**Background**

A university robotics lab studies how one indoor robot can use corridors, door thresholds, lifts and the gaps between furniture. It needs a mobile robot that drives in any direction without turning its body. The body stands on wheeled legs that raise it and change its stance. Two are built a year, for use on dry indoor floors.

**Goals**

- Drive forwards, sideways and diagonally at 1.5 m/s or more.
- Carry a 5 kg instrument, centred on the deck. Its foot has four M3 holes on 72 x 48 mm.
- Raise the body by at least 200 mm while standing on its wheels.
- Cross 20 mm thresholds.
- Hold each wheel's heading and lean within 2° at every body height.
- Give way at the legs when a wheel is knocked or a person pushes it.

**Constraints**

- Pass an 800 mm doorway in its normal low stance, and a 500 mm gap in at least one stance.
- Deck top no higher than 300 mm in the low stance.
- Mass up to 25 kg without instrument and tether, so that two people can carry it.
- Power comes by tether from the lab's 24 V, 60 A bench supply, which has the stop button and its contactor. Continuous draw is up to 580 W. The bench also gives a separate logic supply and a CAN bus.
- When the button is pressed or the tether fails, the robot stops within 1 m from full speed. The body may sink, but no faster than 0.5 m/s.
- Students service it with hand tools. A leg must come off without dismantling the body.
- Parts for one robot should cost no more than €30,000 at two a year, with little money tied up in tooling.

---

## What the floor asks of a leg

The robot with its instrument weighs 25 kg if I hold the bare machine to 20 kg, so each wheel presses on the floor with 25 × 9.81 / 4 = 61 N. With a friction of 0.8, a wheel can push sideways with 49 N at most. These two forces size the legs.

The lift sets the leg's length. A link that swings from 2° to 75° below level raises the body by 0.93 of its length, so 215 mm would only just give 200 mm. I take 260 mm, which gives 242 mm. In the low stance the robot is then 705 mm wide over the wheel screws, and passes the door.

About 2.5 kg of each leg's outer end rests directly on the floor. The hip of a level leg therefore holds (25/4 − 2.5) × 9.81 × 0.26 = 9.6 N m, or 6.4 N m without the instrument.

## Twelve motors, not sixteen or more

| Question | Taken | Alternative | Why it loses |
|---|---|---|---|
| Driving sideways | Mecanum wheels, 12 rollers at 45° | Steered wheels | Four more drives, and a pause to steer |
| Keeping the wheel square | One link and two tubes as a spatial parallelogram | Motors at the outer joint | Up to eight more drives, carried at the leg's end |
| Carrying the weight | Springs in the link | Motors alone | 9.6 N m exceeds the 9.5 N m rating just to stand still |
| Leg reducer | 21:1 compound planetary | 100:1 strain-wave gear | (100/21)² = 23 times the rotor inertia felt at the wheel |

Each leg has a yaw and a pitch motor at the hip and one motor in the wheel. The wheel carrier follows passively.

## Keeping the wheel upright when the leg hangs steeply

The tubes' pivots lie 86 mm under the link's, the same on body and carrier. If they were straight below, the distance between tube and link would shrink to 86 × cos 75° = 22 mm with the leg down. I set them 32 mm inward along the leg, which keeps 53 mm. They are 39 mm to each side, so the pair also holds the heading.

Heading is the weaker direction. At 75° each tube has a lever of only 39 × cos 75° = 10 mm about the upright axis. A full fore-and-aft push at the wheel gives 49 N × 66.5 mm = 3.3 N m, or 162 N in each tube with the leg on its diagonal, and tilt adds about 75 N. With the leg swung fully aside, one tube takes nearly all of the turning moment on a 50 mm arm: 3.3 N m / (50 mm × cos 75°) = 255 N. The 14 x 12 mm carbon tube carries this at 7 MPa beside its screw holes, so play matters more than strength. A thrust shim picked for each swivel leaves 0.03 mm of end play.

## One actuator for both hip axes

The cost aim favours one leg actuator made sixteen times a year over two kinds made eight times each. A 12-tooth sun drives three stepped 48/15-tooth planets in a fixed 75-tooth ring: 1 + 48 × 75 / (12 × 15) = 21.

| Axis | Needs | Has, rated / peak |
|---|---|---|
| Hip pitch, standing | 9.6 N m less the springs' share | 9.5 / 30 N m |
| Hip pitch, wheel held fully up | About 13.5 N m, springs included | Short time only |
| Hip yaw | 49 N × 0.26 m = 12.7 N m at the grip limit | 9.5 / 20 N m, short time |
| Wheel, 20 mm step | 61 N × 51 mm = 3.1 N m | 1.8 / 4.6 N m, short time |

The leg motor gives 0.5 N m, so 0.5 × 21 × 0.9 = 9.5 N m. The yaw output also carries the floor's push on the leg as a tilting moment, about 10 N m when standing and up to 37 N m when the pitch drive's peak adds to the springs, which a 40 x 51 x 5 mm crossed-roller bearing has to take in one row. Its static rating must still be checked against 2 × 37 / 0.0455 = 1630 N plus the direct loads. On the pitch axis a flanged ball bearing supports the fork's idle side.

## Springs for the bare robot

Two 1.7 N/mm springs lie in the link. A rope from the hip wraps round the pitch actuator's case at a radius of 34.7 mm and compresses them. With a level leg they are 51 mm short of free length: 3.4 × 51 × 0.0347 = 6.0 N m, just under the bare robot's 6.4 N m. At 75° down they still give 0.7 N m, which keeps the rope taut. The pitch drives carry the rest of the loaded robot: 3.6 N m with level legs and 4.5 N m at 25° down, where the weight needs 8.7 N m and the springs give 6.0 − (6.0 − 0.7) / 3 = 4.2 N m.

Springs set for the full 9.6 N m would raise the body with the motors dead once the instrument is lifted off, and could trap a hand above the deck. One screw in the link's nose moves a pulley and tightens the rope, so a 9 mm sleeve on that screw stops the pulley at 6.0 N m. The sleeve is cut to length once the bare robot is weighed; a millimetre is worth 0.24 N m. The body on its buffers governs the cut: there the legs stand 4° above level and the springs give 6.3 N m, which leaves almost nothing to the estimated weight. Backed off with the leg down, the screw frees the springs, and the rope unhooks.

## A wheel with its drive inside

The wheel is 150 mm across. The carrier hangs 45 mm below the axle and clears the floor by 30 mm; a 100 mm wheel would leave 5 mm. The gearmotor sits in a sleeve inside the wheel. Two 40 x 52 x 7 mm bearings, 20 mm apart, take weight and tilt off its gearbox.

## Making two a year

| Pieces | Material | Process | What it asks of the shape |
|---|---|---|---|
| Core plates, webs, pivot blocks | Aluminium 6061-T6 | Milling | Dowels locate, screws clamp |
| Links, arms, cheeks, carriers | Aluminium 7075-T6 | Milling | Rounded inside corners |
| Motor cases, bearing caps, sleeves, hubs | Aluminium 6061-T6 | Turning | Related seats cut in one chucking |
| Sun, planet wheels, ring | 42CrMo4 | Hobbing; ring broached | A neck behind the sun for the hob |
| Planet pinions | 16MnCr5 | Hobbing, case hardening, grinding | Wheel pressed on, since a hob can't run out beside it |
| Wheel plates | Stainless 304, 1.9 mm | Laser and bend | A gap behind each tab for the die |
| Rollers | Natural rubber on brass C360 | Moulding | One shape, 96 a year |
| Rim, driver caps, tether clamp | PA12 | Powder printing | No tooling |
| Tray; cover | Aluminium 5052-H32; acrylic | Laser cutting | Flat |
| Swivels; tube forks | 42CrMo4; 7075-T6 | Turning, then milling | Flats and cross bores |
| Crossheads, rest feet | Acetal | Milling; turning | Simple solids |

Cost also decides the wheel plates: bent sheet replaces a wheel body with 24 angled seats milled from solid. The roller mould is the one forming tool I accept, because each robot needs 48. Motors, wheel gearboxes, bearings, carbon tubes, bushes and connectors are bought.

## Leads, stopping and sinking

Twelve identical driver boards sit behind their motors. A fused power board in the deck feeds each by a plug with supply and CAN. The pitch drives' leads part at plugs in the hip plate. The wheels' leads loop at the hip, run along the link and loop again at the carrier.

There are no holding brakes. When the stop loop opens, a 1 ohm resistor stays across the motor rail and all motors brake into it. A sinking body lands on four rubber buffers.

## Building and opening it

1. Build the actuators, then the core with its yaw drives and saddles.
2. Build each link with its springs free, join it to the pitch drive, slide the leg onto its saddle and hook in the rope.
3. Hang the carrier. Its king pin is bonded last, so the bond takes up the length error and the screw puts no thrust through the balls.
4. Fit tubes, wheels, boards and deck, and weigh the robot. Take off the link covers and cut the tension screws' sleeves to suit, then close the links and tighten the ropes.

A leg comes off at its saddle after the rope, tube pins and leads are released.

## Check against the brief

| Target | Verdict |
|---|---|
| 1.5 m/s | Met forwards and sideways, not yet shown diagonally: the wheel motors are wound for 4190 rpm, which their 15:1 gearboxes bring down to 279 rpm, or 2.19 m/s on a 150 mm wheel. The diagonal sets this winding, as only two wheels drive there: 2.19 / √2 = 1.55 m/s, where a winding for 3825 rpm would give 255 rpm and 1.4 m/s for 9 % more torque. The diagonal has to be timed, as it has only 3 % in hand for roller slip; if it falls short, the wheels need a faster winding and the stop a new sum. The controller must hold forward and sideways speed to 1.7 m/s, to keep the stop short; its firmware isn't part of this design |
| 5 kg, four M3 on 72 x 48 mm | Met with a centred load; the springs and pitch drives carry it, the drives with at most 4.5 of their rated 9.5 N m |
| 200 mm lift | Met: 242 mm |
| 20 mm threshold | Clearance met: 26 mm under the body, 30 mm under the carriers; roller grip on the edge to be tested |
| Wheel within 2° | To be tested; end play alone gives 0.3° of heading, bush clearance adds to it |
| Legs give way | To be tested |
| 800 mm door, 500 mm gap | Met: 705 mm low, 433 mm with the legs down |
| Deck at 300 mm | Met: 269 mm over the screws |
| 25 kg | Estimated at 20 kg; to be weighed |
| 580 W | To be tested: 452 W at the shafts needs 78 % efficiency; below that, the controller must cap what the drives draw together |
| Stop in 1 m, sink under 0.5 m/s | To be tested. With wheels wound for 255 rpm the stop from 2.0 m/s is estimated at 0.8 m. Braking falls with the square of the speed they are wound for, so from 1.7 m/s it is 0.8 × (279 / 255)² × 1.7 / 2.0 = 0.81 m. The sinking speed isn't known yet: it has to be worked out for the 4.5 N m a leg that the springs leave, and together with the stop, since wheels and legs brake into one resistor |
| Leg removable with hand tools | Met as drawn: six screws and four threaded dowels free it from the saddle, and a drift its two tube pins. The wheel's plug lies under the clear cover, which eight screws hold |
| €30,000 | Not costed; the shared actuator, shared driver board, sheet wheels and printed covers serve it |

These weak spots remain:

- Front and rear wheels on one side overlap by 10 mm if both legs swing fully towards each other, so the controller must prevent it, in firmware still to be written.
- Holding a wheel up is short-time duty. How long the motor bears 13.5 N m has to be worked out, and the controller must lower the wheel before then.
- The springs leave the instrument's weight to the pitch drives, which hold up to 4.5 N m a leg for as long as the loaded robot stands.
- If the robot itself is made lighter, its sleeves have to be longer, or the springs can raise the body with the motors dead.

design.py (build123d, millimetres) builds the pieces and their assembly, and ends with product, the parts list, where each made piece names the folder of its shop programs. Its other words: bodies: what moves as one, the first standing still; joins: how the copies of a body hold; joints: a tree, each at 0 in the pose drawn; loops: pins that close a linkage; couples: gears, screws, belts and cables; rolls: how it runs on the floor; springs: their two ends; cables: drawn only; order: each copy with the way it comes from, and how far; show: about six seconds of the product at work; along: threaded on before the wire is fixed; carries: the load of its use; yearly: how many are made in a year; spec: the ratings, loads, sizes and flows of such a product; drives: what moves each axis; tools: tool points with their payload. Part 1 of 4:

FILE: design.py
"""Omnidirectional wheel-leg robot: a square body on four two-axis parallelogram legs with mecanum wheels."""

import math
from collections import defaultdict

from build123d import *


# ---------------------------------------------------------------- sizes

# Axes
HIP_XY = 70  # the yaw axes stand on a square
LINK_L = 260  # pivot to pivot, upper link and tubes alike
DROOP = 2  # the legs stand this far under level
YAW_RANGE, PITCH_UP, PITCH_DOWN, OVERRUN = 45, 15, 75, 1
WHEEL_R = 75
KNUCKLE_UP = 70  # knuckle over the axle
TUBE_DOWN, TUBE_IN, TUBE_OUT = 86, 50, 5  # the tubes' pivots from the link's, the same on body and carrier
HIP_Z = WHEEL_R + KNUCKLE_UP + LINK_L * math.sin(math.radians(DROOP))

# Fits and fastenings
SLIP, PRESS, LIGHT_PRESS, RING_PRESS, GLUE = 0.03, 0.03, 0.02, 0.01, 0.06
LEAD, SEAT_LEAD = 0.4, 0.3  # lead-in chamfers
EDGE_BREAK = 0.3  # on milled edges that a hand or a lead meets; the programs cut it and the solids leave it out
THREAD_PITCH = {2: 0.4, 2.5: 0.45, 3: 0.5, 4: 0.7, 5: 0.8}
CLEARANCE = {2: 2.4, 2.5: 2.9, 3: 3.4, 4: 4.5}
COUNTERBORE = {2: 4.3, 2.5: 5, 3: 6, 4: 8}
DOWEL_D, PULL_DOWEL_L, PULL_THREAD, WEB_DOWEL_L = 4, 12, 4, 20
STOP_D, STOP_L, STOP_OUT, STOP_GROOVE = 5, 10, 5, 4.5  # hardened pins that run in grooves
YAW_STOP_OUT, YAW_STOP_GROOVE = 4, 2.5  # shallow, since this groove crosses the hip plate's neck
DOWEL_SEAT, STOP_SEAT = DOWEL_D - LIGHT_PRESS, STOP_D - LIGHT_PRESS

# Bearings: bore, outside, width
ROTOR_BEARING, OUTPUT_BEARING, NEEDLE_CUP = (8, 16, 5), (40, 51, 5), (4, 8, 8)
IDLE_BEARING, KNUCKLE_BEARING, FOOT_BEARING = (17, 26, 5), (15, 24, 5), (8, 16, 5)
PULLEY_BEARING, WHEEL_BEARING = (5, 16, 5), (40, 52, 7)
BEARING_FLANGE = 1.1
NEEDLE_SEAT, NEEDLE_DEPTH = NEEDLE_CUP[1] - LIGHT_PRESS, 6.4  # R6, as drawn cups need in light metal
JOURNAL_D, JOURNAL_L, JOURNAL_FILLET = NEEDLE_CUP[0] - 0.003, 6.2, 0.4  # h5
KING_PIN_D, KING_PIN_SEAT, KNUCKLE_BORE = FOOT_BEARING[0] - 0.01, FOOT_BEARING[0] + 0.02, KNUCKLE_BEARING[1] + 0.02  # g6; room for retaining compound
ROTOR_SEAT, FOOT_SEAT, PULLEY_SEAT, IDLE_SEAT = (  # M6: a tighter seat would take up these thin bearings' play
    size[1] - RING_PRESS for size in (ROTOR_BEARING, FOOT_BEARING, PULLEY_BEARING, IDLE_BEARING))
WHEEL_SEAT, PULLEY_PIN_SEAT = WHEEL_BEARING[1] - LIGHT_PRESS, PULLEY_BEARING[0] - LIGHT_PRESS
ROTOR_JOURNAL, SPINDLE_D = ROTOR_BEARING[0] + 0.005, KNUCKLE_BEARING[0] + 0.012  # k5 and m5

# Compound planetary gear: the sun drives three stepped planets, whose pinions roll in the fixed ring
MODULE, SHIFT, BACKLASH = 0.5, 0.3, 0.03
SUN_TEETH, WHEEL_TEETH, PINION_TEETH, RING_TEETH = 12, 48, 15, 75
PLANET_R = MODULE * (SUN_TEETH + WHEEL_TEETH) / 2
RATIO = 1 + WHEEL_TEETH * RING_TEETH / (SUN_TEETH * PINION_TEETH)

# Leg actuator, along its z from the mounting face; the output looks toward +z
CASE_D, CASE_BORE, PILOT_D, LIP_D, BOLT_R = 68, 56, 54, 47.5, 31
MOUNT_T, OUTPUT_Z, OUTPUT_BOLT_R, OUTPUT_DOWEL_R, OUTPUT_BOSS_D = 5, 7, 16.5, 15.5, 43
RACE_Z, CAP_Z, CASE_Z, RING_Z = -1, -3, -7.5, -9
SHIM_T, NIP = 0.3, 0.02  # a shim under each ring of the output bearing is picked to give this nip
SEAL_CORD, SEAL_SQUEEZE, GLAND_W, SEAL_LIP_T, SEAL_NOSE_D = 1.5, 0.2, 2, 0.6, 49
CAP_SCREW_R, CAP_SCREW_SUNK = 30.5, 2.1
POCKET_Z, DRUM_Z, PLATE_Z, POST_Z = -2.6, -8.6, -14, -15.5  # planet carrier
DRUM_D, POST_D, POST_R, PLATE_D = 36, 5, 15.4, 42
PLANET_Z, PLANET_W, PLANET_SEAT, END_PLAY = -9.4, 4, 6, 0.2
TIMING_R, TIMING_D = 7.5, 2  # the timing hole of a planet wheel
SUN_Z, SUN_W = -8.9, 5
BULKHEAD_Z, BULKHEAD_T, BOSS_D, SHAFT_WAY = -22.5, 2, 20, 13
FRONT_BEARING_Z, REAR_BEARING_Z = -28.5, -44.5
STACK_Z, STACK_L, END_TURNS, ROTOR_D, ROTOR_BORE = -28, 12, 3, 36, 26
SPIGOT_Z, CASE_END, SHIELD_Z, MAGNET_Z = -43.5, -45, -47.5, -47.3
MAGNET_D, MAGNET_T = 6, 2.5
RING_MAGNET_D, RING_MAGNET_W = 48, 6  # on the planet carrier, for the joint's own angle
SENSOR_Z, SENSOR_D, SENSOR_HEAD_D, SENSOR_SUNK, SENSOR_GAP, SENSOR_LEAD_D = -18.5, 6, 8, 1.5, 1, 1.2
SHAFT_END, HOLDER_BORE, HOLDER_DEPTH = REAR_BEARING_Z + 0.5, 5.1, 4
SUN_NECK, SUN_NECK_END = 5, FRONT_BEARING_Z + 5.5

# Driver board and its cap, along z from the face that carries them; the leads leave toward +y
PCB_T = 1.6
DRIVER_D, DRIVER_LIFT, DRIVER_SCREW_R, DRIVER_BOSS_D = 52, 2, 22, 6
DRIVER_SCREW_ANGLES = (0, 180)
LEAD_R, LEAD_END, LEAD_PITCH, WIRE_D = 22, 40, 4, 1.8  # pins and far end of the plug for supply and bus; thin-wall wire of 0.75 mm2
PHASE_R, PHASE_PITCH, PHASE_D, PHASE_PIN_D, PHASE_SOCKET_D, PHASE_SLOT_W = 23.4, 4, 1.8, 1.5, 2.3, 5
SENSOR_SOCKET_R, SENSOR_SOCKET_ANGLE = 21.5, 25
WHEEL_DRIVER_TURN = 40  # its plug passes beside the carrier's neck
DRIVER_CAP_D, DRIVER_CAP_H, DRIVER_CAP_WALL, DRIVER_CAP_SEAT = 55.6, 11, 1.3, 5.4

# Hip bracket: x along the leg, y along the pitch axis, z up the yaw axis
SADDLE_HALF, SADDLE_Z, SADDLE_TOP, SADDLE_BACK, SADDLE_FRONT = 30, 34.5, 42, -31, 24
CHEEK_SCREWS, IDLE_SCREWS, CHEEK_DOWELS = (-18, -6, 6, 18), (-18, 6), (-12, 12)
CHEEK_SCREW_Z = (SADDLE_Z + SADDLE_TOP) / 2
CABLE_EYE, CABLE_EYE_D = (-3, 27), 18
PITCH_CLOCK = 60  # the pitch actuator is turned one hole on, so that its plug looks back toward the core
TIE_HOLES_X, TIE_HOLES_Z = -26, (-10, 0, 10, 20, 30)
YAW_STOP_R, PITCH_STOP_R, PITCH_STOP_ANGLES = 44, 18, (130, 270)
ROPE_D = 1.2
ROPE_R = (CASE_D + ROPE_D) / 2 + 0.1
ANCHOR_D, ANCHOR_HEAD, ANCHOR_L, ANCHOR_Z, ANCHOR_LIFT, KEYHOLE_Y = 3, (6, 2.5), 10, 37.5, 1, 7.5  # the rope hooks into a keyhole

# Upper link: x from the hip's axis to the knuckle's, z up
ARM_IN, ARM_T, ARM_END = SADDLE_HALF + OUTPUT_Z, 8, 39
DRIVE_ARM_R, IDLE_ARM_R, ARM_EYE_D = 25, 23, 24
ARM_SCREWS_Z, ARM_SCREW_SEAT = (-0.5, 12.5), 46
TENON_Z, TENON_W, TENON_H = sum(ARM_SCREWS_Z) / 2, 5, 2  # sets each arm to the link
STUB_D, STUB_BORE, STUB_SCREW_R, STUB_SEAT = 19.5, 4.5, 6, 2
LINK_END, LINK_HALF, FLARE_END = 242, 32, 66
LINK_BOTTOM, FLOOR, SEAM, LINK_TOP = -8, -5, 20, 38
SHOULDER_R = LINK_TOP - SEAM
CHANNEL_HALF, WALL = 25.5, 3
COVER_START, COVER_HALF, SCOOP_END, BROW_X = 60, 31.25, 76, 236
COVER_SCREWS_X, COVER_SCREW_Y, COVER_SEAT = [98 + 31 * k for k in range(5)], 28.5, 25
SLOTS, SLOT_W = (((65, 7.5), (88, 10.5)), ((96, 10.5), (131, 10.5)), ((186, 10.5), (216, 10.5))), 4
CLIPS_X, CLIPS_Z = (140, 177), 14  # hold the wheel's leads
NECK_CLIP, NOTCH_CLIP = 7, 8  # clips on the carrier's neck and in the hip plate's notches
TIE_AT, TIE_W, TIE_T = (54, -4, 40), 2.5, 1  # the cable tie on the wheel leads' loop, on the carrier
NOSE_HALF, NOSE_GAP, EAR_R, TONGUE_L = 29, 21.5, 17, 12
TONGUE_HALF, TONGUE_PLAY, FLUTE_START, FLUTE_FLOOR = CHANNEL_HALF - 0.05, 0.2, LINK_END + 4, 17
BEARING_FLOAT = 0.3  # left free beside a bearing that only carries radial load
NOSE_SCREW_X, NOSE_SCREWS_Z, NOSE_DOWEL_Z = 237, (0, 15), 7.5

# Load compensator inside the link
SPRING_Y, SPRING_Z, SPRING_D, SPRING_WIRE, SPRING_COILS, SPRING_FREE = 14, 9, 20, 2, 16, 134
BLOCK_T, BLOCK_X, SOCKET, SPRING_SEAT = 14, 73, 4, LINK_END - TONGUE_L
BLOCK_HALF, BLOCK_SCREW_Y = 22.5, 18
GUIDE_D, GUIDE_WALL, GUIDE_BORE = 14.287, 1, 14.5  # 9/16 inch tube
CROSSHEAD_X, CROSSHEAD_T, NUT_POCKET = 146, 10, 5  # its spring face
PULLEY_R, PULLEY_W = 12, PULLEY_BEARING[2]  # to the rope's middle
PULLEY_Z = SPRING_Z + PULLEY_R
BLOCK_PLAY, LAND_SIDE, LAND_RAMP = 0.75, 6, 2.5  # beside the pulley, and the land behind its bearing's inner ring
SPRING_L = SPRING_SEAT - CROSSHEAD_X
GUIDE_X = BLOCK_X + BLOCK_T / 2 - SOCKET
GUIDE_L = SPRING_SEAT + SOCKET - GUIDE_X - 0.6
YOKE_W, YOKE_H, YOKE_REACH, YOKE_NUT, YOKE_PLAY, TENSION_STOP = 12, 8, 39, 9, 0.3, 9  # the yoke is drawn up against a sleeve of this length
KEEPER, KEEPER_X = (8, 4, 0.8), LINK_END - 0.9  # makes the screw captive
RAIL_W, RAIL_L = 6, 10  # under the yoke
YOKE_X = KEEPER_X - TENSION_STOP - YOKE_REACH

# Knuckle and wheel carrier: origin on the axle under the knuckle, y toward the wheel
KNUCKLE_R, KNUCKLE_FLAT, SPACER_D, PIN_CAP_D, PIN_CAP_T = 13, 8, 22, 23, 2.5
RACE_SHOULDER, KNUCKLE_ROOM, SPACER_SEAT = 17.5, KNUCKLE_R + 1.5, 18
HEAD_D, HEAD_BOTTOM, NECK_Z, HEAD_TOP = 32, 17, 32, 40
PIN_HALF, SPACER_END = NOSE_HALF + 1, NOSE_GAP - BEARING_FLANGE
RACE_HALF = SPACER_END + KNUCKLE_BEARING[2]
KING_PIN_L, KING_PIN_THREAD = 90, 11
SKIRT_Y = 5.5  # the head's skirt ends here, so that the wheel driver's cap lifts off
MOTOR_PLATE_Y, MOTOR_PLATE_T, REBATE, CARRIER_SCREW_X = 27, 6, 1.5, 10
SLEEVE_Y, SLEEVE_D, SLEEVE_BORE, SLEEVE_END = MOTOR_PLATE_Y + MOTOR_PLATE_T, 58, 54, 84
GEARBOX_D, GEARBOX_Y, GEARBOX_FACE, GEARBOX_PILOT, GEARBOX_BOLT_R = 36, 50, 81, 19, 14
AXLE_D, AXLE_SHOULDER, AXLE_END, KEY = 12, 16, 92.8, 4  # DIN 6885 key 4 x 4
WHEEL_BEARINGS_Y, HUB_WEB, HUB_SEAT, HUB_RECESS = (55, 75), 85, 93, 18

# Lower tubes and their swivelling clevises
TUBE_D, TUBE_BORE, FORK_R, FORK_L, FORK_SPIGOT, FORK_FLAT = 14, 12, 9, 24, 20, 8
SWIVEL_R, SWIVEL_FLAT, SWIVEL_D, FORK_PIN_D = 7, 4, 8, 5
COLLAR_L, FORK_THROAT, FORK_PIN_SEAT = 6, FORK_R + 1.5, FORK_PIN_D - LIGHT_PRESS
TUBE_L, TUBE_SCREW = LINK_L - 2 * FORK_L, 13  # two screws at each end clock the bonded fork
BOSS_UP, BOSS_T, BOSS_R, BUSH_WALL = 14, 10, 9, 1  # the boss that carries a swivel, from the tube's axis
THRUST_D, THRUST_T, SWIVEL_PLAY = 15, 0.5, 0.03  # a shim takes the tube's pull, and is picked to leave this end play
FOOT_TOP = KNUCKLE_UP - TUBE_DOWN - BOSS_UP

# Mecanum wheel
WHEEL_Y, WHEEL_W, WHEEL_PHASE = 66.5, 61, 7
ROLLERS, ROLLER_ANGLE, ROLLER_R, ROLLER_END_R, ROLLER_L = 12, 45, 11.5, 8.25, 60
ROLLER_AT = WHEEL_R - ROLLER_R
CORE_D, CORE_WALL, CORE_BORE, CORE_L = 7.938, 0.8, 6.5, 62  # 5/16 inch brass tube, drilled out
TAB_HALF, TAB_R, TAB_ROOT, TAB_TIP = 31.5, 6, 46, 67
ROLLER_AXLE_D, ROLLER_AXLE_THREAD, TAB_BORE = 6.35, 10, 4.2  # 1/4 inch ground stainless rod, tapped M4
SHEET_T, BEND_R = 1.9, 2
TAB_BEND = math.sqrt(2) * (TAB_HALF - BEND_R) - WHEEL_W / 2 + SHEET_T + BEND_R
OUTER_BORE, INNER_BORE, OUTER_BOLT_R, INNER_BOLT_R = 22, 75, 27.5, 41
OUTER_HOLES = ((18, 6), (41, 12))  # radius, count
HUB_D, HUB_FLANGE_D = 66, 88

# Core and deck
HIP_PLATE_Z, HIP_PLATE_T, HIP_PLATE_HALF, LOBE_R = HIP_Z + SADDLE_TOP + OUTPUT_Z - MOUNT_T, 10, 91, 38
NOTCH_HALF = 20
WEB_T, WEB_IN, WEB_OUT, WEB_SCREWS, WEB_DOWELS = 8, 18, 62, (31, 49), (23, 57)
BELLY_Z, BELLY_T = HIP_Z - TUBE_DOWN + BOSS_UP + BOSS_T, 5
WEB_H = HIP_PLATE_Z - BELLY_Z - BELLY_T
PIVOT_X, PIVOT_Y = HIP_XY + TUBE_OUT, HIP_XY - TUBE_IN
STUMP_H, STUMP_W, REST_D, REST_H, BUFFER_H = 34, 18, 14, 26, 6
TRAY_POST, TRAY_POST_H, BOARD_POST, BOARD_POST_H = (84, 27), 35, (36, 24), 25
TRAY_Z, TRAY_T, TRAY_SIDE, TRAY_WINDOW = HIP_PLATE_Z + HIP_PLATE_T + TRAY_POST_H, 2.28, 232, 55
DECK_SIDE, DECK_CORNER, RIM_W, RIM_H, RIM_DROP = 238, 22, 14, 15, 1
DECK_BOLT, COVER_POST_H, COVER_T = (111, 92), 30, 3
COVER_LIFT = BOARD_POST_H + PCB_T + COVER_POST_H - TRAY_POST_H
POWER_SIDE = 84
PLUG_SIZE, PLUG_PINS, PLUG_PIN_D = (14, 6, 20), (-4.3, 0.7), 2  # XT30 (2+2), mated
YAW_PLUG, PITCH_PLUG, WHEEL_PLUG = (11, 11), (11, 26), (26, 11)
LEAD_PLUG = (NOTCH_HALF - PLUG_SIZE[1] / 2, 76, HIP_PLATE_Z + 1)  # parts the pitch drive's leads in the hip plate's notch
INLET_Y, INLET_SIZE, INLET_PITCH = 33, (16, 30, 8), 7.2  # XT60, mated
CONTROL_Y, CONTROL_SIZE, CONTROL_HOLE, CONTROL_LIFT = 80, (44, 42), (18, 17), 5
BUS_SOCKET, CONTROL_BUS, CONTROL_HOST = (-26, 35), (-8, -16), (8, 16)  # sockets on their boards
FUSE_AT, FUSE_PEG_D = (20.4, 35.25), 2.4  # the peg of the fuse's holder
BRAKE_PLUG, BRAKE_PLUG_SIZE, BRAKE_PITCH = (0, -35), (10, 5, 16), 5  # XT30, mated
RESISTOR_Y, RESISTOR_SIZE, RESISTOR_HOLE, RESISTOR_FOOT, RESISTOR_TIP = -36, (50, 14, 15), (19.85, 10.7), 2.5, 35  # 50 W housing
TETHER_D, DATA_D, TETHER_CLAMP_Y, TETHER_CLAMP_X, SQUEEZE = 3.7, 2.6, 100, 10, 0.4


# ---------------------------------------------------------------- features that many pieces share

DOWNWARD = (Align.CENTER, Align.CENTER, Align.MAX)
UPWARD = (Align.CENTER, Align.CENTER, Align.MIN)
QUADRANTS = ((1, 1), (-1, 1), (-1, -1), (1, -1))
FLIP = Rot(180, 0, 0)


def polar(radius, angle):
    return radius * math.cos(math.radians(angle)), radius * math.sin(math.radians(angle))


def circle_of(radius, count, start=0):
    return [polar(radius, start + 360 * k / count) for k in range(count)]


def four(x, y):
    return [(sx * x, sy * y) for sx, sy in QUADRANTS]


def eight(x, y):
    return four(x, y) + four(y, x)


def on_top(z, points):
    return [Pos(x, y, z) for x, y in points]


def underneath(z, points):
    return [Pos(x, y, z) * FLIP for x, y in points]


def facing(way, points):
    """Places whose z looks out of the face."""
    return [Plane(origin=point, z_dir=way).location for point in points]


def corners(profile):
    """The corners (diameter, z) of a turned profile; a third number chamfers that corner."""
    out = []
    for k, (d, z, *chamfer) in enumerate(profile):
        if not chamfer:
            out.append((d, z))
            continue
        for other in (profile[k - 1], profile[(k + 1) % len(profile)]):
            share = chamfer[0] / math.hypot((other[0] - d) / 2, other[1] - z)
            out.append((d + (other[0] - d) * share, z + (other[1] - z) * share))
    return out


def half_section(profile, dome=0):
    """Half the section of a turned piece; dome is the radius of a half ball under z = 0."""
    with BuildSketch(Plane.XZ) as section:
        with BuildLine():
            Polyline([(d / 2, z) for d, z in corners(profile)], close=not dome)
            if dome:
                Line((0, profile[-1][1]), (0, -dome))
                CenterArc((0, 0), dome, -90, 90)
        make_face()
    return section.sketch


def bore(places, d, depth, lead=0):
    with Locations(*places):
        Cylinder(d / 2, depth, align=DOWNWARD, mode=Mode.SUBTRACT)
        if lead:
            Cone(d / 2, d / 2 + lead, lead, align=DOWNWARD, mode=Mode.SUBTRACT)


def drilled(places, d, depth):
    """A blind hole that ends in the drill's point."""
    bore(places, d, depth)
    with Locations(*[place * Pos(0, 0, -depth) for place in places]):
        Cone(0, d / 2, 0.3 * d, align=DOWNWARD, mode=Mode.SUBTRACT)


def tapped(places, d, depth):
    """A blind thread, drilled three pitches deeper."""
    drilled(places, d - THREAD_PITCH[d], depth + 3 * THREAD_PITCH[d])
    bore(places, d, depth)


def reamed(places, d, depth):
    """A blind reamed hole, drilled a millimetre deeper."""
    drilled(places, round(d - 0.2, 1), depth + 1)
    bore(places, d, depth, SEAT_LEAD)


def through_seat(points, d, thickness):
    """A seat with a lead-in on both faces of a plate that lies about z = 0."""
    bore(on_top(thickness / 2, points) + underneath(-thickness / 2, points), d, thickness, SEAT_LEAD)


def dowel_holes(place, hole, slot, depth):
    """A hole and a slot along x for a pair of dowels."""
    with BuildSketch(Plane(place)) as holes:
        with Locations((hole, 0)):
            Circle((DOWEL_D + SLIP) / 2)
        with Locations((slot, 0)):
            SlotCenterToCenter(0.6, DOWEL_D + SLIP)
    extrude(holes.sketch, depth, both=True, mode=Mode.SUBTRACT)


def counterbored(places, d, sunk, depth):
    bore(places, CLEARANCE[d], depth)
    bore(places, COUNTERBORE[d], sunk)


def countersunk(places, d, depth):
    """For the head of ISO 10642."""
    bore(places, CLEARANCE[d], depth, lead=(2.24 * d - CLEARANCE[d]) / 2)


def stop_groove(plane, radius, start, end, depth=STOP_GROOVE):
    """The way of a stop pin between two angles; the pin meets the groove's ends just past them."""
    play = 0.5
    more = OVERRUN - math.degrees(play / radius)
    with BuildSketch(plane) as groove:
        with BuildLine(mode=Mode.PRIVATE):
            way = CenterArc((0, 0), radius, start - more, end - start + 2 * more)
        SlotArc(way, STOP_D + 2 * play)
    extrude(groove.sketch, depth, dir=plane.z_dir, mode=Mode.SUBTRACT)


def round_inside_corners(sketch, radius):
    """Rounds the corners of an outline that a cutter can't reach."""
    outline = sketch.sketch_local.face()
    inside = lambda v: sum(outline.is_inside((v.X + x, v.Y + y, 0)) for x, y in circle_of(0.05, 24, 4)) > 12
    fillet([v for v in sketch.vertices() if inside(v)], radius)


def tangent_point(point, radius, side):
    """Where a line from the point touches a circle about the origin; side 1 is anticlockwise."""
    return polar(radius, math.degrees(math.atan2(point[1], point[0]) + side * math.acos(radius / math.hypot(*point))))


def gear_outline(teeth, shift, z, addendum=1.0, dedendum=1.25, thinner=BACKLASH):
    """Involute teeth of 20 degrees at height z, the first on +x."""
    pitch_r, pressure = MODULE * teeth / 2, math.radians(20)
    base_r, tip_r, root_r = pitch_r * math.cos(pressure), pitch_r + MODULE * (addendum + shift), pitch_r - MODULE * (dedendum - shift)
    involute = lambda a: math.tan(a) - a
    at_pitch = (MODULE * (math.pi / 2 + 2 * shift * math.tan(pressure)) - thinner) / (2 * pitch_r)
    half = lambda r: math.degrees(at_pitch + involute(pressure) - involute(math.acos(min(base_r / r, 1))))
    flank = (root_r, (root_r + tip_r) / 2, tip_r)
    rising, falling = ([polar(r, side * half(r)) for r in flank] for side in (-1, 1))
    with BuildLine() as tooth:
        ThreePointArc(*rising)
        Line(rising[-1], falling[-1])
        ThreePointArc(*falling[::-1])
        Line(falling[0], polar(root_r, 360 / teeth - half(root_r)))
    with BuildSketch(Plane.XY.offset(z)) as outline:
        make_face([Rot(0, 0, 360 * k / teeth) * edge for k in range(teeth) for edge in tooth.edges()])
    return outline.sketch


def tip_diameter(teeth, shift):
    return MODULE * (teeth + 2 + 2 * shift)


# ---------------------------------------------------------------- leg actuator, the same for yaw and pitch

MOUNT_HOLES, CASE_HOLES, CAP_HOLES = circle_of(BOLT_R, 6), circle_of(BOLT_R, 3, 30), circle_of(CAP_SCREW_R, 3, 90)
OUTPUT_HOLES, OUTPUT_DOWEL = circle_of(OUTPUT_BOLT_R, 6, 30), [polar(OUTPUT_DOWEL_R, 180)]
PLANETS, POSTS = circle_of(PLANET_R, 3), circle_of(POST_R, 3, 60)
DRIVER_SCREWS = [polar(DRIVER_SCREW_R, angle) for angle in DRIVER_SCREW_ANGLES]
PHASE_PINS = [(k * PHASE_PITCH, -PHASE_R) for k in (-1, 0, 1)]
RACE_TOP, SHIM_Z = RACE_Z + OUTPUT_BEARING[2], RACE_Z - SHIM_T + NIP
DRIVER_SEAT = Pos(0, 0, SHIELD_Z) * Rot(0, 180, 0)  # the end shield's outer face

GLAND_D, GLAND_TOP, SEAL_LIP_D = OUTPUT_BOSS_D + 2 * (SEAL_CORD - SEAL_SQUEEZE), RACE_TOP + GLAND_W, OUTPUT_BOSS_D + 0.5
BEARING_CAP = [(SEAL_LIP_D, GLAND_TOP + SEAL_LIP_T), (SEAL_NOSE_D, GLAND_TOP + SEAL_LIP_T, LEAD), (SEAL_NOSE_D, MOUNT_T), (PILOT_D - SLIP, MOUNT_T, LEAD),
               (PILOT_D - SLIP, 0), (CASE_D, 0, LEAD), (CASE_D, CAP_Z, LEAD), (OUTPUT_BEARING[1], CAP_Z, LEAD), (OUTPUT_BEARING[1], RACE_TOP),
               (GLAND_D, RACE_TOP, SEAT_LEAD), (GLAND_D, GLAND_TOP), (SEAL_LIP_D, GLAND_TOP)]


def make_bearing_cap():
    """Holds the output bearing, and the seal that keeps the gear's 4 g of NLGI 2 lithium EP grease in."""
    with BuildPart() as cap:
        revolve(half_section(BEARING_CAP), Axis.Z)
        with Locations(*MOUNT_HOLES, *CASE_HOLES):
            Hole(CLEARANCE[3] / 2)
        counterbored(on_top(0, CAP_HOLES), 2, CAP_SCREW_SUNK, -CAP_Z)
    return cap.part


def make_outer_shim():
    return make_tube(OUTPUT_BEARING[1] - 0.2, LIP_D, SHIM_T)


def make_inner_shim():
    return make_tube(OUTPUT_BOSS_D, OUTPUT_BEARING[0] + 0.2, SHIM_T)


RING_ADDENDUM = 0.9  # short teeth clear the pinion's root
RING_BORE = MODULE * (RING_TEETH - 2 * (RING_ADDENDUM - SHIFT))
RING_GEAR = [(LIP_D, SHIM_Z), (OUTPUT_BEARING[1] - SLIP, SHIM_Z, LEAD), (OUTPUT_BEARING[1] - SLIP, CAP_Z), (CASE_D, CAP_Z, LEAD),
             (CASE_D, CASE_Z, LEAD), (CASE_BORE - SLIP, CASE_Z), (CASE_BORE - SLIP, RING_Z, LEAD), (RING_BORE, RING_Z), (RING_BORE, CAP_Z), (LIP_D, CAP_Z)]


def ring_gaps():
    return gear_outline(RING_TEETH, SHIFT, RING_Z, addendum=1.25, dedendum=RING_ADDENDUM - 0.02, thinner=-BACKLASH)


def make_ring_gear():
    """Its front spigot clamps the output bearing through the outer shim."""
    with BuildPart() as ring:
        revolve(half_section(RING_GEAR), Axis.Z)
        with Locations(*MOUNT_HOLES, *CASE_HOLES):
            Hole(3 / 2)
        with Locations(*CAP_HOLES):
            Hole(2 / 2)
        extrude(ring_gaps(), CAP_Z - RING_Z, dir=(0, 0, 1), mode=Mode.SUBTRACT)
    return ring.part


RACE_SEAT = OUTPUT_BEARING[0] - 0.01  # g5: the needle cups swell it by that much
PLANET_CARRIER = [(0, OUTPUT_Z), (OUTPUT_BEARING[0] - SLIP, OUTPUT_Z, LEAD), (OUTPUT_BEARING[0] - SLIP, RACE_TOP + 0.6), (RACE_SEAT, RACE_TOP),
                  (RACE_SEAT, SHIM_Z), (OUTPUT_BOSS_D, SHIM_Z), (OUTPUT_BOSS_D, POCKET_Z), (DRUM_D, POCKET_Z), (DRUM_D, POST_Z), (0, POST_Z)]


def make_planet_carrier():
    """Output flange and front half of the carrier."""
    pocket_w = 10
    with BuildPart() as carrier:
        revolve(half_section(PLANET_CARRIER), Axis.Z)
        with BuildSketch(Plane.XY.offset(POST_Z)):  # three posts stay between the planet wheels
            Circle(DRUM_D)
            with Locations(*POSTS):
                Circle((POST_D - SLIP) / 2, mode=Mode.SUBTRACT)
        extrude(amount=DRUM_Z - POST_Z, mode=Mode.SUBTRACT)
        with BuildSketch(Plane.XY.offset(DRUM_Z)):  # pockets for the pinions
            with PolarLocations(PLANET_R + pocket_w / 2, 3):
                SlotCenterToCenter(pocket_w, pocket_w)
        extrude(amount=POCKET_Z - DRUM_Z, mode=Mode.SUBTRACT)
        bore(underneath(POCKET_Z, PLANETS), NEEDLE_SEAT, OUTPUT_Z - POCKET_Z, SEAT_LEAD)
        tapped(on_top(OUTPUT_Z, OUTPUT_HOLES), 3, 7)
        reamed(on_top(OUTPUT_Z, OUTPUT_DOWEL), DOWEL_SEAT, 4.5)
        tapped(underneath(POST_Z, POSTS), 2.5, 7)
    return carrier.part


PLATE_BACK, PLATE_SUNK = PLATE_Z - NEEDLE_CUP[2], 4.7


def make_carrier_plate():
    with BuildPart() as plate:
        with BuildSketch(Plane.XY.offset(PLATE_BACK)):
            Circle(PLATE_D / 2)
        extrude(amount=NEEDLE_CUP[2])
        Hole(9 / 2)
        bore(on_top(PLATE_Z, PLANETS), NEEDLE_SEAT, NEEDLE_CUP[2], SEAT_LEAD)
        bore(on_top(PLATE_Z, POSTS), POST_D, PLATE_Z - POST_Z, SEAT_LEAD)
        counterbored(underneath(PLATE_BACK, POSTS), 2.5, PLATE_SUNK, NEEDLE_CUP[2])
    return plate.part


PINION_TOP, SEAT_END = POCKET_Z - END_PLAY, PLATE_Z + END_PLAY
PINION_TIP = tip_diameter(PINION_TEETH, SHIFT)


def pinion_profile(teeth_d, stock=0, root=()):
    journal, seat = JOURNAL_D + stock, PLANET_SEAT + PRESS + stock
    return [(0, PINION_TOP + JOURNAL_L), (journal, PINION_TOP + JOURNAL_L, SEAT_LEAD), (journal, PINION_TOP, *root), (teeth_d, PINION_TOP), (teeth_d, PLANET_Z),
            (seat, PLANET_Z), (seat, SEAT_END, SEAT_LEAD), (journal, SEAT_END, *root), (journal, SEAT_END - JOURNAL_L, SEAT_LEAD), (0, SEAT_END - JOURNAL_L)]


def make_planet_pinion():
    """Its journals are the needles' raceways."""
    with BuildPart() as pinion:
        revolve(half_section(pinion_profile(PLANET_SEAT + 0.2)), Axis.Z)
        rims = pinion.edges().filter_by(GeomType.CIRCLE).filter_by(lambda edge: abs(2 * edge.radius - JOURNAL_D) < 0.01)
        fillet(rims.sort_by(Axis.Z)[1:3], JOURNAL_FILLET)
        extrude(gear_outline(PINION_TEETH, SHIFT, PLANET_Z), PINION_TOP - PLANET_Z, dir=(0, 0, 1))
    return pinion.part


WHEEL_CLOCK = 180 / WHEEL_TEETH
TIMING_HOLE = polar(TIMING_R, -WHEEL_CLOCK)


def make_planet_wheel():
    """Pressed on its pinion in a timing jig: a hob could not run out beside it. The jig lines the gap at the timing hole up with a tooth of the pinion;
    the three planets share the load only if they go in with their holes turned alike from the sun."""
    with BuildPart() as wheel:
        extrude(gear_outline(WHEEL_TEETH, -SHIFT, PLANET_Z), PLANET_W, dir=(0, 0, -1))
        Hole(PLANET_SEAT / 2)
        with Locations(TIMING_HOLE):
            Hole(TIMING_D / 2)
    return wheel.part


SUN_TIP = tip_diameter(SUN_TEETH, SHIFT)
HUB_LIP_Z = -37


def sun_profile(teeth_d, stock=0):
    neck, seat, shoulder, hub, lip = SUN_NECK, ROTOR_JOURNAL + stock, 10, ROTOR_BORE - GLUE, ROTOR_BORE + 2
    seat_top, rear_top, end = SUN_NECK_END, REAR_BEARING_Z + ROTOR_BEARING[2], SHAFT_END
    return [(0, SUN_Z), (teeth_d, SUN_Z), (teeth_d, SUN_Z - SUN_W), (neck, SUN_Z - SUN_W), (neck, seat_top), (seat, seat_top, 0.5), (seat, FRONT_BEARING_Z),
            (shoulder, FRONT_BEARING_Z), (shoulder, FRONT_BEARING_Z - 1.5), (hub, FRONT_BEARING_Z - 1.5, LEAD), (hub, HUB_LIP_Z), (lip, HUB_LIP_Z),
            (lip, HUB_LIP_Z - 1), (shoulder, HUB_LIP_Z - 1), (shoulder, rear_top), (seat, rear_top), (seat, end, 0.3),
            (HOLDER_BORE, end), (HOLDER_BORE, end + HOLDER_DEPTH), (0, end + HOLDER_DEPTH)]


def make_sun_shaft():
    """Rotor shaft with the sun cut on it; the neck lets the hob run out."""
    with BuildPart() as shaft:
        revolve(half_section(sun_profile(4)), Axis.Z)
        extrude(gear_outline(SUN_TEETH, SHIFT, SUN_Z), SUN_W, dir=(0, 0, -1))
    return shaft.part


MAGNET_SEAT, HOLDER_D, HOLDER_TOP = MAGNET_D + 0.1, ROTOR_BEARING[0] - 0.2, SHAFT_END + HOLDER_DEPTH - 0.5
MAGNET_HOLDER = [(0, HOLDER_TOP), (HOLDER_BORE - GLUE, HOLDER_TOP, LEAD), (HOLDER_BORE - GLUE, SHAFT_END), (HOLDER_D, SHAFT_END), (HOLDER_D, MAGNET_Z + 1),
                 (MAGNET_SEAT, MAGNET_Z + 1), (MAGNET_SEAT, MAGNET_Z + MAGNET_T), (0, MAGNET_Z + MAGNET_T)]


def make_magnet_holder():
    """Keeps the steel shaft from shorting the encoder magnet's poles"""
    with BuildPart() as holder:
        revolve(half_section(MAGNET_HOLDER), Axis.Z)
    return holder.part


WINDING_ROOM = CASE_BORE - 2
MOTOR_CASE = [(CASE_BORE, CASE_Z, LEAD), (CASE_D, CASE_Z, LEAD), (CASE_D, CASE_END, LEAD), (CASE_BORE, CASE_END, LEAD), (CASE_BORE, STACK_Z - 0.5),
              (ROTOR_SEAT, FRONT_BEARING_Z, LEAD), (ROTOR_SEAT, FRONT_BEARING_Z + ROTOR_BEARING[2]),
              (SHAFT_WAY, FRONT_BEARING_Z + ROTOR_BEARING[2]), (SHAFT_WAY, BULKHEAD_Z), (CASE_BORE, BULKHEAD_Z)]


def make_motor_case():
    with BuildPart() as case:
        revolve(half_section(MOTOR_CASE), Axis.Z)
        with BuildSketch(Plane.XY.offset(FRONT_BEARING_Z)):  # room for the end turns round the bearing's boss
            Circle(WINDING_ROOM / 2)
            Circle(BOSS_D / 2, mode=Mode.SUBTRACT)
        extrude(amount=BULKHEAD_Z - BULKHEAD_T - FRONT_BEARING_Z, mode=Mode.SUBTRACT)
        with Locations(*CASE_HOLES):
            Hole(CLEARANCE[3] / 2)
        drilled(on_top(CASE_Z, MOUNT_HOLES), CLEARANCE[3], 2)  # room for the tips of the mounting screws
        sensor = facing((0, 1, 0), [(0, CASE_D / 2, SENSOR_Z)])
        bore(sensor, SENSOR_D, CASE_D - CASE_BORE)
        bore(sensor, SENSOR_HEAD_D, SENSOR_SUNK)
    return case.part


def driver_mount(depth, turn=0):
    """Two tapped bosses for a driver board on z = 0, and a slot that holds the motor's plug under the board's sockets."""
    turned_by = Rot(0, 0, turn)
    with Locations(*[turned_by * place for place in on_top(0, DRIVER_SCREWS)]):
        Cylinder(DRIVER_BOSS_D / 2, DRIVER_LIFT, align=UPWARD)
    bore([turned_by * place for place in on_top(DRIVER_LIFT, DRIVER_SCREWS)], 2.5, DRIVER_LIFT + depth)
    with BuildSketch() as slot:
        with Locations(turned_by * Pos(0, -PHASE_R)):
            SlotCenterToCenter(2 * PHASE_PITCH, PHASE_SLOT_W)
    extrude(slot.sketch, -depth, mode=Mode.SUBTRACT)


SHIELD_T, SHIELD_WEB, SHIELD_BOSS = CASE_END - SHIELD_Z, SPIGOT_Z - SHIELD_Z, REAR_BEARING_Z + ROTOR_BEARING[2] - SHIELD_Z
SHIELD_FLOOR = REAR_BEARING_Z - SHIELD_Z - END_PLAY
END_SHIELD = [(SHAFT_WAY, 0), (CASE_D, 0), (CASE_D, -SHIELD_T, LEAD), (CASE_BORE - SLIP, -SHIELD_T), (CASE_BORE - SLIP, -SHIELD_WEB, LEAD), (BOSS_D, -SHIELD_WEB),
              (BOSS_D, -SHIELD_BOSS, LEAD), (ROTOR_BEARING[1], -SHIELD_BOSS, LEAD), (ROTOR_BEARING[1], -SHIELD_FLOOR), (SHAFT_WAY, -SHIELD_FLOOR)]


def make_end_shield():
    with BuildPart() as shield:
        revolve(half_section(END_SHIELD), Axis.Z)
        driver_mount(SHIELD_WEB)
        with Locations(*CASE_HOLES):
            Hole(CLEARANCE[3] / 2)
    return shield.part


def make_driver_board():
    with BuildPart() as board:
        Cylinder(DRIVER_D / 2, PCB_T, align=UPWARD)
        with Locations(*DRIVER_SCREWS):
            Hole(2.7 / 2)
        with Locations(*PHASE_PINS):
            Hole(PHASE_SOCKET_D / 2)
        with Locations(*[(x, LEAD_R) for x in PLUG_PINS]):
            Hole(PLUG_PIN_D / 2)
    return board.part


def make_driver_cap():
    board_top, pillar_d, window = DRIVER_LIFT + PCB_T, 7.6, (15, 22)
    with BuildPart() as cap:
        with BuildSketch(Plane.XY.offset(0.4)):
            Circle(DRIVER_CAP_D / 2)
        extrude(amount=DRIVER_CAP_H - 0.4)
        fillet(cap.edges().sort_by(Axis.Z)[-1], 1)
        Cylinder(DRIVER_CAP_D / 2 - DRIVER_CAP_WALL, DRIVER_CAP_H - DRIVER_CAP_WALL, align=UPWARD, mode=Mode.SUBTRACT)
        with Locations(*on_top(board_top, DRIVER_SCREWS)):
            Cylinder(pillar_d / 2, DRIVER_CAP_H - board_top - 1, align=UPWARD)
        counterbored(on_top(DRIVER_CAP_H, DRIVER_SCREWS), 2.5, DRIVER_CAP_H - DRIVER_CAP_SEAT, DRIVER_CAP_H)
        with BuildSketch():  # window for the plug, vent in the middle
            with Locations((0, DRIVER_CAP_D / 2)):
                RectangleRounded(*window, 2)
            RectangleRounded(11, 11, 2)
        extrude(amount=DRIVER_CAP_H, mode=Mode.SUBTRACT)
        with PolarLocations(DRIVER_CAP_D / 2, 1, SENSOR_SOCKET_ANGLE):  # way for the output encoder's plug
            Box(4 * DRIVER_CAP_WALL, 7, board_top + 4, align=UPWARD, mode=Mode.SUBTRACT)
    return cap.part


# ---------------------------------------------------------------- hip bracket

YAW_SEAT = Pos(0, 0, SADDLE_TOP + OUTPUT_Z) * Rot(0, 0, -90) * FLIP  # the yaw actuator over the hip, its leads toward the core
OUTPUT_GRIP = 4.3  # metal under the heads of the output screws


def output_socket(place, thickness):
    """For an actuator's output flange, whose face is the place: a pilot ring that clamps the bearing and runs in the seal, six screws and the dowel."""
    with Locations(place):
        Cylinder(OUTPUT_BOSS_D / 2, OUTPUT_Z - RACE_TOP - LEAD, align=DOWNWARD)
        with Locations((0, 0, RACE_TOP - OUTPUT_Z)):
            Cone(OUTPUT_BOSS_D / 2 - LEAD, OUTPUT_BOSS_D / 2, LEAD, align=UPWARD)
    bore([place * Pos(0, 0, RACE_TOP - OUTPUT_Z) * FLIP], OUTPUT_BEARING[0], OUTPUT_Z - RACE_TOP)
    counterbored([place * at for at in on_top(thickness, OUTPUT_HOLES)], 3, thickness - OUTPUT_GRIP, thickness)
    with BuildSketch(Plane(place)) as slot:  # the pilot centres, so the dowel only clocks
        with Locations(*OUTPUT_DOWEL):
            SlotCenterToCenter(0.6, DOWEL_D + SLIP)
    extrude(slot.sketch, thickness, mode=Mode.SUBTRACT)


def make_hip_saddle():
    thickness, tail_r, tail_half, head_way = SADDLE_TOP - SADDLE_Z, 6, 20, ANCHOR_HEAD[0] + 0.6
    with BuildPart() as saddle:
        with BuildSketch(Plane.XY.offset(SADDLE_Z)) as plan:
            with Locations(((SADDLE_BACK + SADDLE_FRONT) / 2, 0)):
                Rectangle(SADDLE_FRONT - SADDLE_BACK, 2 * SADDLE_HALF)
            with Locations((-YAW_STOP_R, 0)):  # the tail carries the stop pin and the rope
                Circle(tail_r)
                root = (YAW_STOP_R + SADDLE_BACK, tail_half)
                x, y = tangent_point(root, tail_r, 1)
                Polygon((x, -y), (root[0], -tail_half), root, (x, y), align=None)
            round_inside_corners(plan, 6)
        extrude(amount=thickness)
        output_socket(YAW_SEAT * Pos(0, 0, OUTPUT_Z), thickness)
        bore([Pos(-YAW_STOP_R, 0, SADDLE_TOP)], STOP_D - 0.2, thickness)
        bore([Pos(-YAW_STOP_R, 0, SADDLE_TOP)], STOP_SEAT, STOP_L - YAW_STOP_OUT, SEAT_LEAD)
        with BuildSketch(Plane.XY.offset(SADDLE_Z)):  # the anchor's head comes up through the keyhole, and drops into its seat
            SlotCenterPoint((-ROPE_R, KEYHOLE_Y / 2), (-ROPE_R, 0), ANCHOR_D + 0.7)
            with Locations((-ROPE_R, KEYHOLE_Y)):
                Circle(head_way / 2)
        extrude(amount=thickness, mode=Mode.SUBTRACT)
        with BuildSketch(Plane.XY.offset(ANCHOR_Z + ANCHOR_LIFT)):
            SlotCenterPoint((-ROPE_R, KEYHOLE_Y / 2), (-ROPE_R, 0), head_way + 0.4)
        extrude(amount=thickness, mode=Mode.SUBTRACT)
        bore([Pos(-ROPE_R, 0, SADDLE_TOP)], head_way, SADDLE_TOP - ANCHOR_Z)
        for side in (1, -1):
            flank = lambda places: facing((0, side, 0), [(x, side * SADDLE_HALF, CHEEK_SCREW_Z) for x in places])
            tapped(flank(CHEEK_SCREWS), 3, 6)
            reamed(flank(CHEEK_DOWELS), DOWEL_SEAT, PULL_DOWEL_L - MOUNT_T + 0.5)
    return saddle.part


MOUNT_SUNK = 3.2


def cheek_dowels():
    """A hole and a slot: the two dowels take the pitch torque off the screws."""
    dowel_holes(Pos(0, CHEEK_SCREW_Z), *CHEEK_DOWELS, MOUNT_T)


def make_drive_cheek():
    """Carries the pitch actuator; z = 0 is the actuator's mounting face."""
    with BuildPart() as cheek:
        with BuildSketch() as outline:
            Circle(CASE_D / 2 + 1)
            Rectangle(2 * SADDLE_FRONT, SADDLE_TOP, align=(Align.CENTER, Align.MIN))
            round_inside_corners(outline, 8)
        extrude(amount=MOUNT_T)
        Hole(PILOT_D / 2)
        counterbored(on_top(MOUNT_T, MOUNT_HOLES), 3, MOUNT_SUNK, MOUNT_T)
        with Locations(*[(x, CHEEK_SCREW_Z) for x in CHEEK_SCREWS]):
            Hole(CLEARANCE[3] / 2)
        cheek_dowels()
    return cheek.part


def arm_edges(radius):
    """Upper and lower edge of a fork arm, each from its round end to the link."""
    return [(tangent_point(end, radius, side), end) for end, side in (((ARM_END, SEAM), 1), ((ARM_END, LINK_BOTTOM), -1))]


PITCH_STOPS = [polar(PITCH_STOP_R, angle) for angle in PITCH_STOP_ANGLES]


def make_idle_cheek():
    front, bottom = 18, -33
    with BuildPart() as cheek:
        with BuildSketch() as outline:
            Polygon((SADDLE_BACK, SADDLE_TOP), (SADDLE_BACK, -18), (-16, bottom), (-5, bottom), (front, -10), (front, SADDLE_TOP), align=None)
            fillet(outline.vertices().filter_by(lambda v: v.Y < 0), 6)
        extrude(amount=MOUNT_T / 2, both=True)
        through_seat([(0, 0)], IDLE_SEAT, MOUNT_T)
        with Locations(CABLE_EYE):
            Hole(CABLE_EYE_D / 2)
        with Locations(*[(x, CHEEK_SCREW_Z) for x in IDLE_SCREWS], *[(TIE_HOLES_X, z) for z in TIE_HOLES_Z]):
            Hole(CLEARANCE[3] / 2)
        through_seat(PITCH_STOPS, STOP_SEAT, MOUNT_T)  # the pins are pressed through to the anvil
        cheek_dowels()
    return cheek.part


STUB_HOLES = circle_of(STUB_SCREW_R, 6)
IDLE_FACE = SADDLE_HALF + MOUNT_T + BEARING_FLANGE - ARM_IN  # the idle bearing's flanged face, from the arm
STUB_END, STUB_SHOULDER = IDLE_FACE - IDLE_BEARING[2], IDLE_FACE + BEARING_FLOAT
IDLE_STUB = [(STUB_BORE, STUB_SEAT), (STUB_D - SLIP, STUB_SEAT, LEAD), (STUB_D - SLIP, STUB_SHOULDER), (IDLE_BEARING[0] - SLIP, STUB_SHOULDER),
             (IDLE_BEARING[0] - SLIP, STUB_END, LEAD), (STUB_BORE, STUB_END)]


def make_idle_stub():
    with BuildPart() as stub:
        revolve(half_section(IDLE_STUB), Axis.Z)
        tapped(on_top(STUB_SEAT, STUB_HOLES), 2.5, 5.4)
    return stub.part


# ---------------------------------------------------------------- upper link

def fork_arm(radius):
    """The plate of a fork arm, its inner face on z = 0, with a tenon and two threads in its end."""
    (upper_start, upper_end), (lower_start, lower_end) = arm_edges(radius)
    with BuildSketch() as outline:
        with BuildLine():
            Polyline(lower_start, lower_end, upper_end, upper_start)
            ThreePointArc(upper_start, (-radius, 0), lower_start)
        make_face()
        with Locations((ARM_END, TENON_Z)):
            Rectangle(2 * TENON_H, TENON_W - SLIP)
        chamfer(outline.vertices().group_by(Axis.X)[-1], SEAT_LEAD)
    extrude(outline.sketch, ARM_T, dir=(0, 0, 1))
    tapped(facing((1, 0, 0), [(ARM_END, y, ARM_T / 2) for y in ARM_SCREWS_Z]), 4, 10.5)


def make_drive_arm():
    with BuildPart() as arm:
        fork_arm(DRIVE_ARM_R)
        output_socket(Location(), ARM_T)
        with BuildSketch() as eye:  # two windows with a bar between them
            Circle(ARM_EYE_D / 2)
            Rectangle(2 * ARM_EYE_D, 6, rotation=35, mode=Mode.SUBTRACT)
            fillet(eye.vertices(), 2.5)
        extrude(amount=ARM_T, mode=Mode.SUBTRACT)
    return arm.part


def make_drive_arm_mirrored():
    with BuildPart() as arm:
        mirror(make_drive_arm(), Plane.XZ)
    return arm.part


STUB_SUNK = 2.7


def make_idle_arm():
    with BuildPart() as arm:
        fork_arm(IDLE_ARM_R)
        bore([FLIP], STUB_D, STUB_SEAT)
        Hole(STUB_BORE / 2)
        counterbored(on_top(ARM_T, STUB_HOLES), 2.5, STUB_SUNK, ARM_T)
        for angle in PITCH_STOP_ANGLES:
            stop_groove(Plane.XY, PITCH_STOP_R, angle - PITCH_UP, angle + PITCH_DOWN)
    return arm.part


def make_idle_arm_mirrored():
    with BuildPart() as arm:
        mirror(make_idle_arm(), Plane.XZ)
    return arm.part


FORK_HALF, ARM_SCREW_Y = ARM_IN + ARM_T, ARM_IN + ARM_T / 2
COVER_SCREWS = [(x, side * COVER_SCREW_Y) for x in COVER_SCREWS_X for side in (1, -1)]
BLOCK_SCREWS = [(BLOCK_X, side * BLOCK_SCREW_Y) for side in (1, -1)]
FLOOR_START = BLOCK_X - BLOCK_T / 2

def make_link_base():
    """A channel that flares to the fork, with a boss in its wall under each cover screw."""
    boss_w, pocket_h = 8, 10.5
    with BuildPart() as base:
        with BuildSketch(Plane.XY.offset(LINK_BOTTOM)) as plan:
            edge = [(ARM_END, FORK_HALF), (ARM_END + 4, FORK_HALF), (FLARE_END, LINK_HALF), (LINK_END, LINK_HALF)]
            Polygon(*[(x, -y) for x, y in edge], *edge[::-1], align=None)
            round_inside_corners(plan, 12)
        extrude(amount=SEAM - LINK_BOTTOM)
        with BuildSketch(Plane.XY.offset(FLOOR)):
            Rectangle(2 * LINK_L, 2 * CHANNEL_HALF)
            for start, end in zip([0, *COVER_SCREWS_X], COVER_SCREWS_X):
                with Locations(((start + end) / 2, 0)):
                    RectangleRounded(end - start - boss_w, 2 * (LINK_HALF - WALL), 6)
        extrude(amount=SEAM - FLOOR, mode=Mode.SUBTRACT)
        with BuildSketch(Plane.XY.offset(LINK_BOTTOM)):  # the floor is open where the rope comes up
            RectangleRounded(2 * FLOOR_START, 2 * (LINK_HALF - WALL), 6)
        extrude(amount=FLOOR - LINK_BOTTOM, mode=Mode.SUBTRACT)
        with BuildSketch(Plane.XZ):
            for start, end in SLOTS:
                SlotCenterPoint((Vector(start) + Vector(end)) / 2, end, SLOT_W)
        extrude(amount=FORK_HALF, both=True, mode=Mode.SUBTRACT)
        for side in (1, -1):
            with BuildSketch(Plane.XZ.offset(side * (ARM_IN - 0.5))):  # pockets for the heads of the arm screws
                with Locations(*[(ARM_SCREW_SEAT + 10, z) for z in ARM_SCREWS_Z]):
                    RectangleRounded(20, pocket_h, 1.7)
            extrude(amount=side * 10, mode=Mode.SUBTRACT)
            bore(facing((-1, 0, 0), [(ARM_END, side * ARM_SCREW_Y, z) for z in ARM_SCREWS_Z]), CLEARANCE[4], ARM_SCREW_SEAT - ARM_END)
            wall = lambda heights: facing((0, side, 0), [(NOSE_SCREW_X, side * LINK_HALF, z) for z in heights])
            counterbored(wall(NOSE_SCREWS_Z), 3, MOUNT_SUNK, LINK_HALF - CHANNEL_HALF)
            bore(wall([NOSE_DOWEL_Z]), DOWEL_D + SLIP, LINK_HALF - CHANNEL_HALF)
        with Locations((ARM_END, 0, TENON_Z)):  # one groove for both arms' tenons
            Box(2 * TENON_H + 1, 2 * FORK_HALF, TENON_W, mode=Mode.SUBTRACT)
        tapped(on_top(SEAM, COVER_SCREWS), 3, 8)
        countersunk(underneath(LINK_BOTTOM, BLOCK_SCREWS), 3, FLOOR - LINK_BOTTOM)
    return base.part


def crown(x):
    """The link's section at x: flat on top, with round shoulders that end at the seam."""
    with BuildSketch(Plane.YZ.offset(x)) as section:
        with Locations((0, LINK_TOP)):
            Rectangle(2 * LINK_HALF, LINK_TOP + EAR_R + 1, align=(Align.CENTER, Align.MAX))
        fillet(section.vertices().group_by(Axis.Y)[-1], SHOULDER_R)
    return section.sketch


SCOOP = ((COVER_START, SEAM + 3), (COVER_START + 9, SEAM + 9), (SCOOP_END, LINK_TOP))
COVER_ROOMS = ((LINK_END + 7, 7, 26), (LINK_END - WALL, 23, 30), (BROW_X - 2, 15, 35.5))  # end, half width and height of the steps inside
SLOPE_END = tangent_point((BROW_X - LINK_L, LINK_TOP), EAR_R, -1)  # the slope runs from the cover's brow down to the ears
BROW = ((BROW_X, LINK_TOP), (LINK_END, LINK_TOP - (LINK_END - BROW_X) * SLOPE_END[0] / SLOPE_END[1]))


def make_link_cover():
    with BuildPart() as cover:
        extrude(crown(COVER_START), LINK_END - COVER_START)
        with Locations((0, 0, SEAM)):
            Box(2 * LINK_L, 2 * COVER_HALF, LINK_TOP, align=UPWARD, mode=Mode.INTERSECT)
        with BuildSketch(Plane.XZ):  # the scoop that clears the body when the leg lifts
            with BuildLine():
                ThreePointArc(*SCOOP)
                Polyline(SCOOP[-1], (SCOOP_END, LINK_TOP + 1), (COVER_START - 1, LINK_TOP + 1), (COVER_START - 1, SCOOP[0][1]), SCOOP[0])
            make_face()
        extrude(amount=FORK_HALF, both=True, mode=Mode.SUBTRACT)
        with BuildSketch(Plane.XZ):
            Polygon(*BROW, (LINK_END, LINK_TOP), align=None)
        extrude(amount=FORK_HALF, both=True, mode=Mode.SUBTRACT)
        for end, half, top in COVER_ROOMS:
            with BuildSketch(Plane.XY.offset(SEAM)):
                RectangleRounded(2 * end, 2 * half, 6)
            extrude(amount=top - SEAM, mode=Mode.SUBTRACT)
        with BuildSketch(Plane.XY.offset(COVER_SEAT)):  # notches for the screw heads
            with Locations(*[(x, y + math.copysign(3, y)) for x, y in COVER_SCREWS]):
                SlotCenterToCenter(6, 8, rotation=90)
        extrude(amount=SHOULDER_R, mode=Mode.SUBTRACT)
        with Locations(*COVER_SCREWS):
            Hole(CLEARANCE[3] / 2)
    return cover.part


SPRING_AXES = [(side * SPRING_Y, SPRING_Z) for side in (1, -1)]
RAIL_TOP = PULLEY_Z - YOKE_H / 2 - YOKE_PLAY


def make_link_nose():
    """The fork of the knuckle, with a ribbed slope and a tongue that sits in the channel and seats the springs."""
    back = LINK_END - LINK_L
    brow, chin = (back, BROW[1][1]), (back, LINK_BOTTOM)
    with BuildPart() as nose:
        with BuildSketch(Plane.XZ.shift_origin((LINK_L, 0, 0))):
            with BuildLine():
                upper, lower = tangent_point(brow, EAR_R, -1), tangent_point(chin, EAR_R, 1)
                Polyline(upper, brow, chin, lower)
                ThreePointArc(lower, (EAR_R, 0), upper)
            make_face()
        extrude(amount=NOSE_HALF, both=True)
        extrude(crown(LINK_END - 1), 3 * EAR_R, mode=Mode.INTERSECT)
        with Locations((LINK_END - TONGUE_L / 2, 0, (FLOOR + SEAM) / 2)):
            Box(TONGUE_L, 2 * TONGUE_HALF, SEAM - FLOOR - 2 * TONGUE_PLAY)
        with Locations((SPRING_SEAT, 0, FLOOR + TONGUE_PLAY)):  # a rail and a groove keep the yoke from turning
            Box(2 * RAIL_L, RAIL_W, RAIL_TOP - FLOOR - TONGUE_PLAY, align=UPWARD)
        with BuildSketch(Plane.XY.offset(RAIL_TOP)):
            with Locations((SPRING_SEAT, 0)):
                RectangleRounded(2 * TONGUE_L, YOKE_W + 2 * YOKE_PLAY, 2.5)
        extrude(amount=SEAM - RAIL_TOP, mode=Mode.SUBTRACT)
        bore(facing((-1, 0, 0), [(SPRING_SEAT, *axis) for axis in SPRING_AXES]), GUIDE_BORE, SOCKET, LEAD)
        with BuildSketch(Plane.XY.offset(KNUCKLE_ROOM)):  # room for the knuckle
            with Locations((LINK_END + 1.5 + 30, BEARING_FLOAT / 2)):
                RectangleRounded(60, 2 * NOSE_GAP + BEARING_FLOAT, 3.3)
        extrude(amount=-3 * EAR_R, mode=Mode.SUBTRACT)
        with BuildSketch():
            with Locations((LINK_L + 2 + 20, BEARING_FLOAT / 2)):
                RectangleRounded(40, 2 * NOSE_GAP + BEARING_FLOAT, 6)
        extrude(amount=LINK_TOP, mode=Mode.SUBTRACT)
        with BuildSketch(Plane.XY.offset(FLUTE_FLOOR)):  # three flutes between the ribs
            for y, width in ((0, 16), (16, 10), (-16, 10)):
                with Locations((FLUTE_START + 20, y)):
                    RectangleRounded(40, width, 3.5)
        extrude(amount=LINK_TOP, mode=Mode.SUBTRACT)
        bore(facing((0, 1, 0), [(LINK_L, NOSE_HALF, 0)]), KNUCKLE_BORE, 2 * NOSE_HALF)
        bore(facing((-1, 0, 0), [(LINK_END, 0, PULLEY_Z)]), CLEARANCE[4], FLUTE_START - LINK_END)  # the rope's tension screw lies in the middle flute
        for side in (1, -1):
            flank = lambda heights: facing((0, side, 0), [(NOSE_SCREW_X, side * TONGUE_HALF, z) for z in heights])
            tapped(flank(NOSE_SCREWS_Z), 3, 8)
            reamed(flank([NOSE_DOWEL_Z]), DOWEL_SEAT, PULL_DOWEL_L - MOUNT_T + 0.5)
    return nose.part
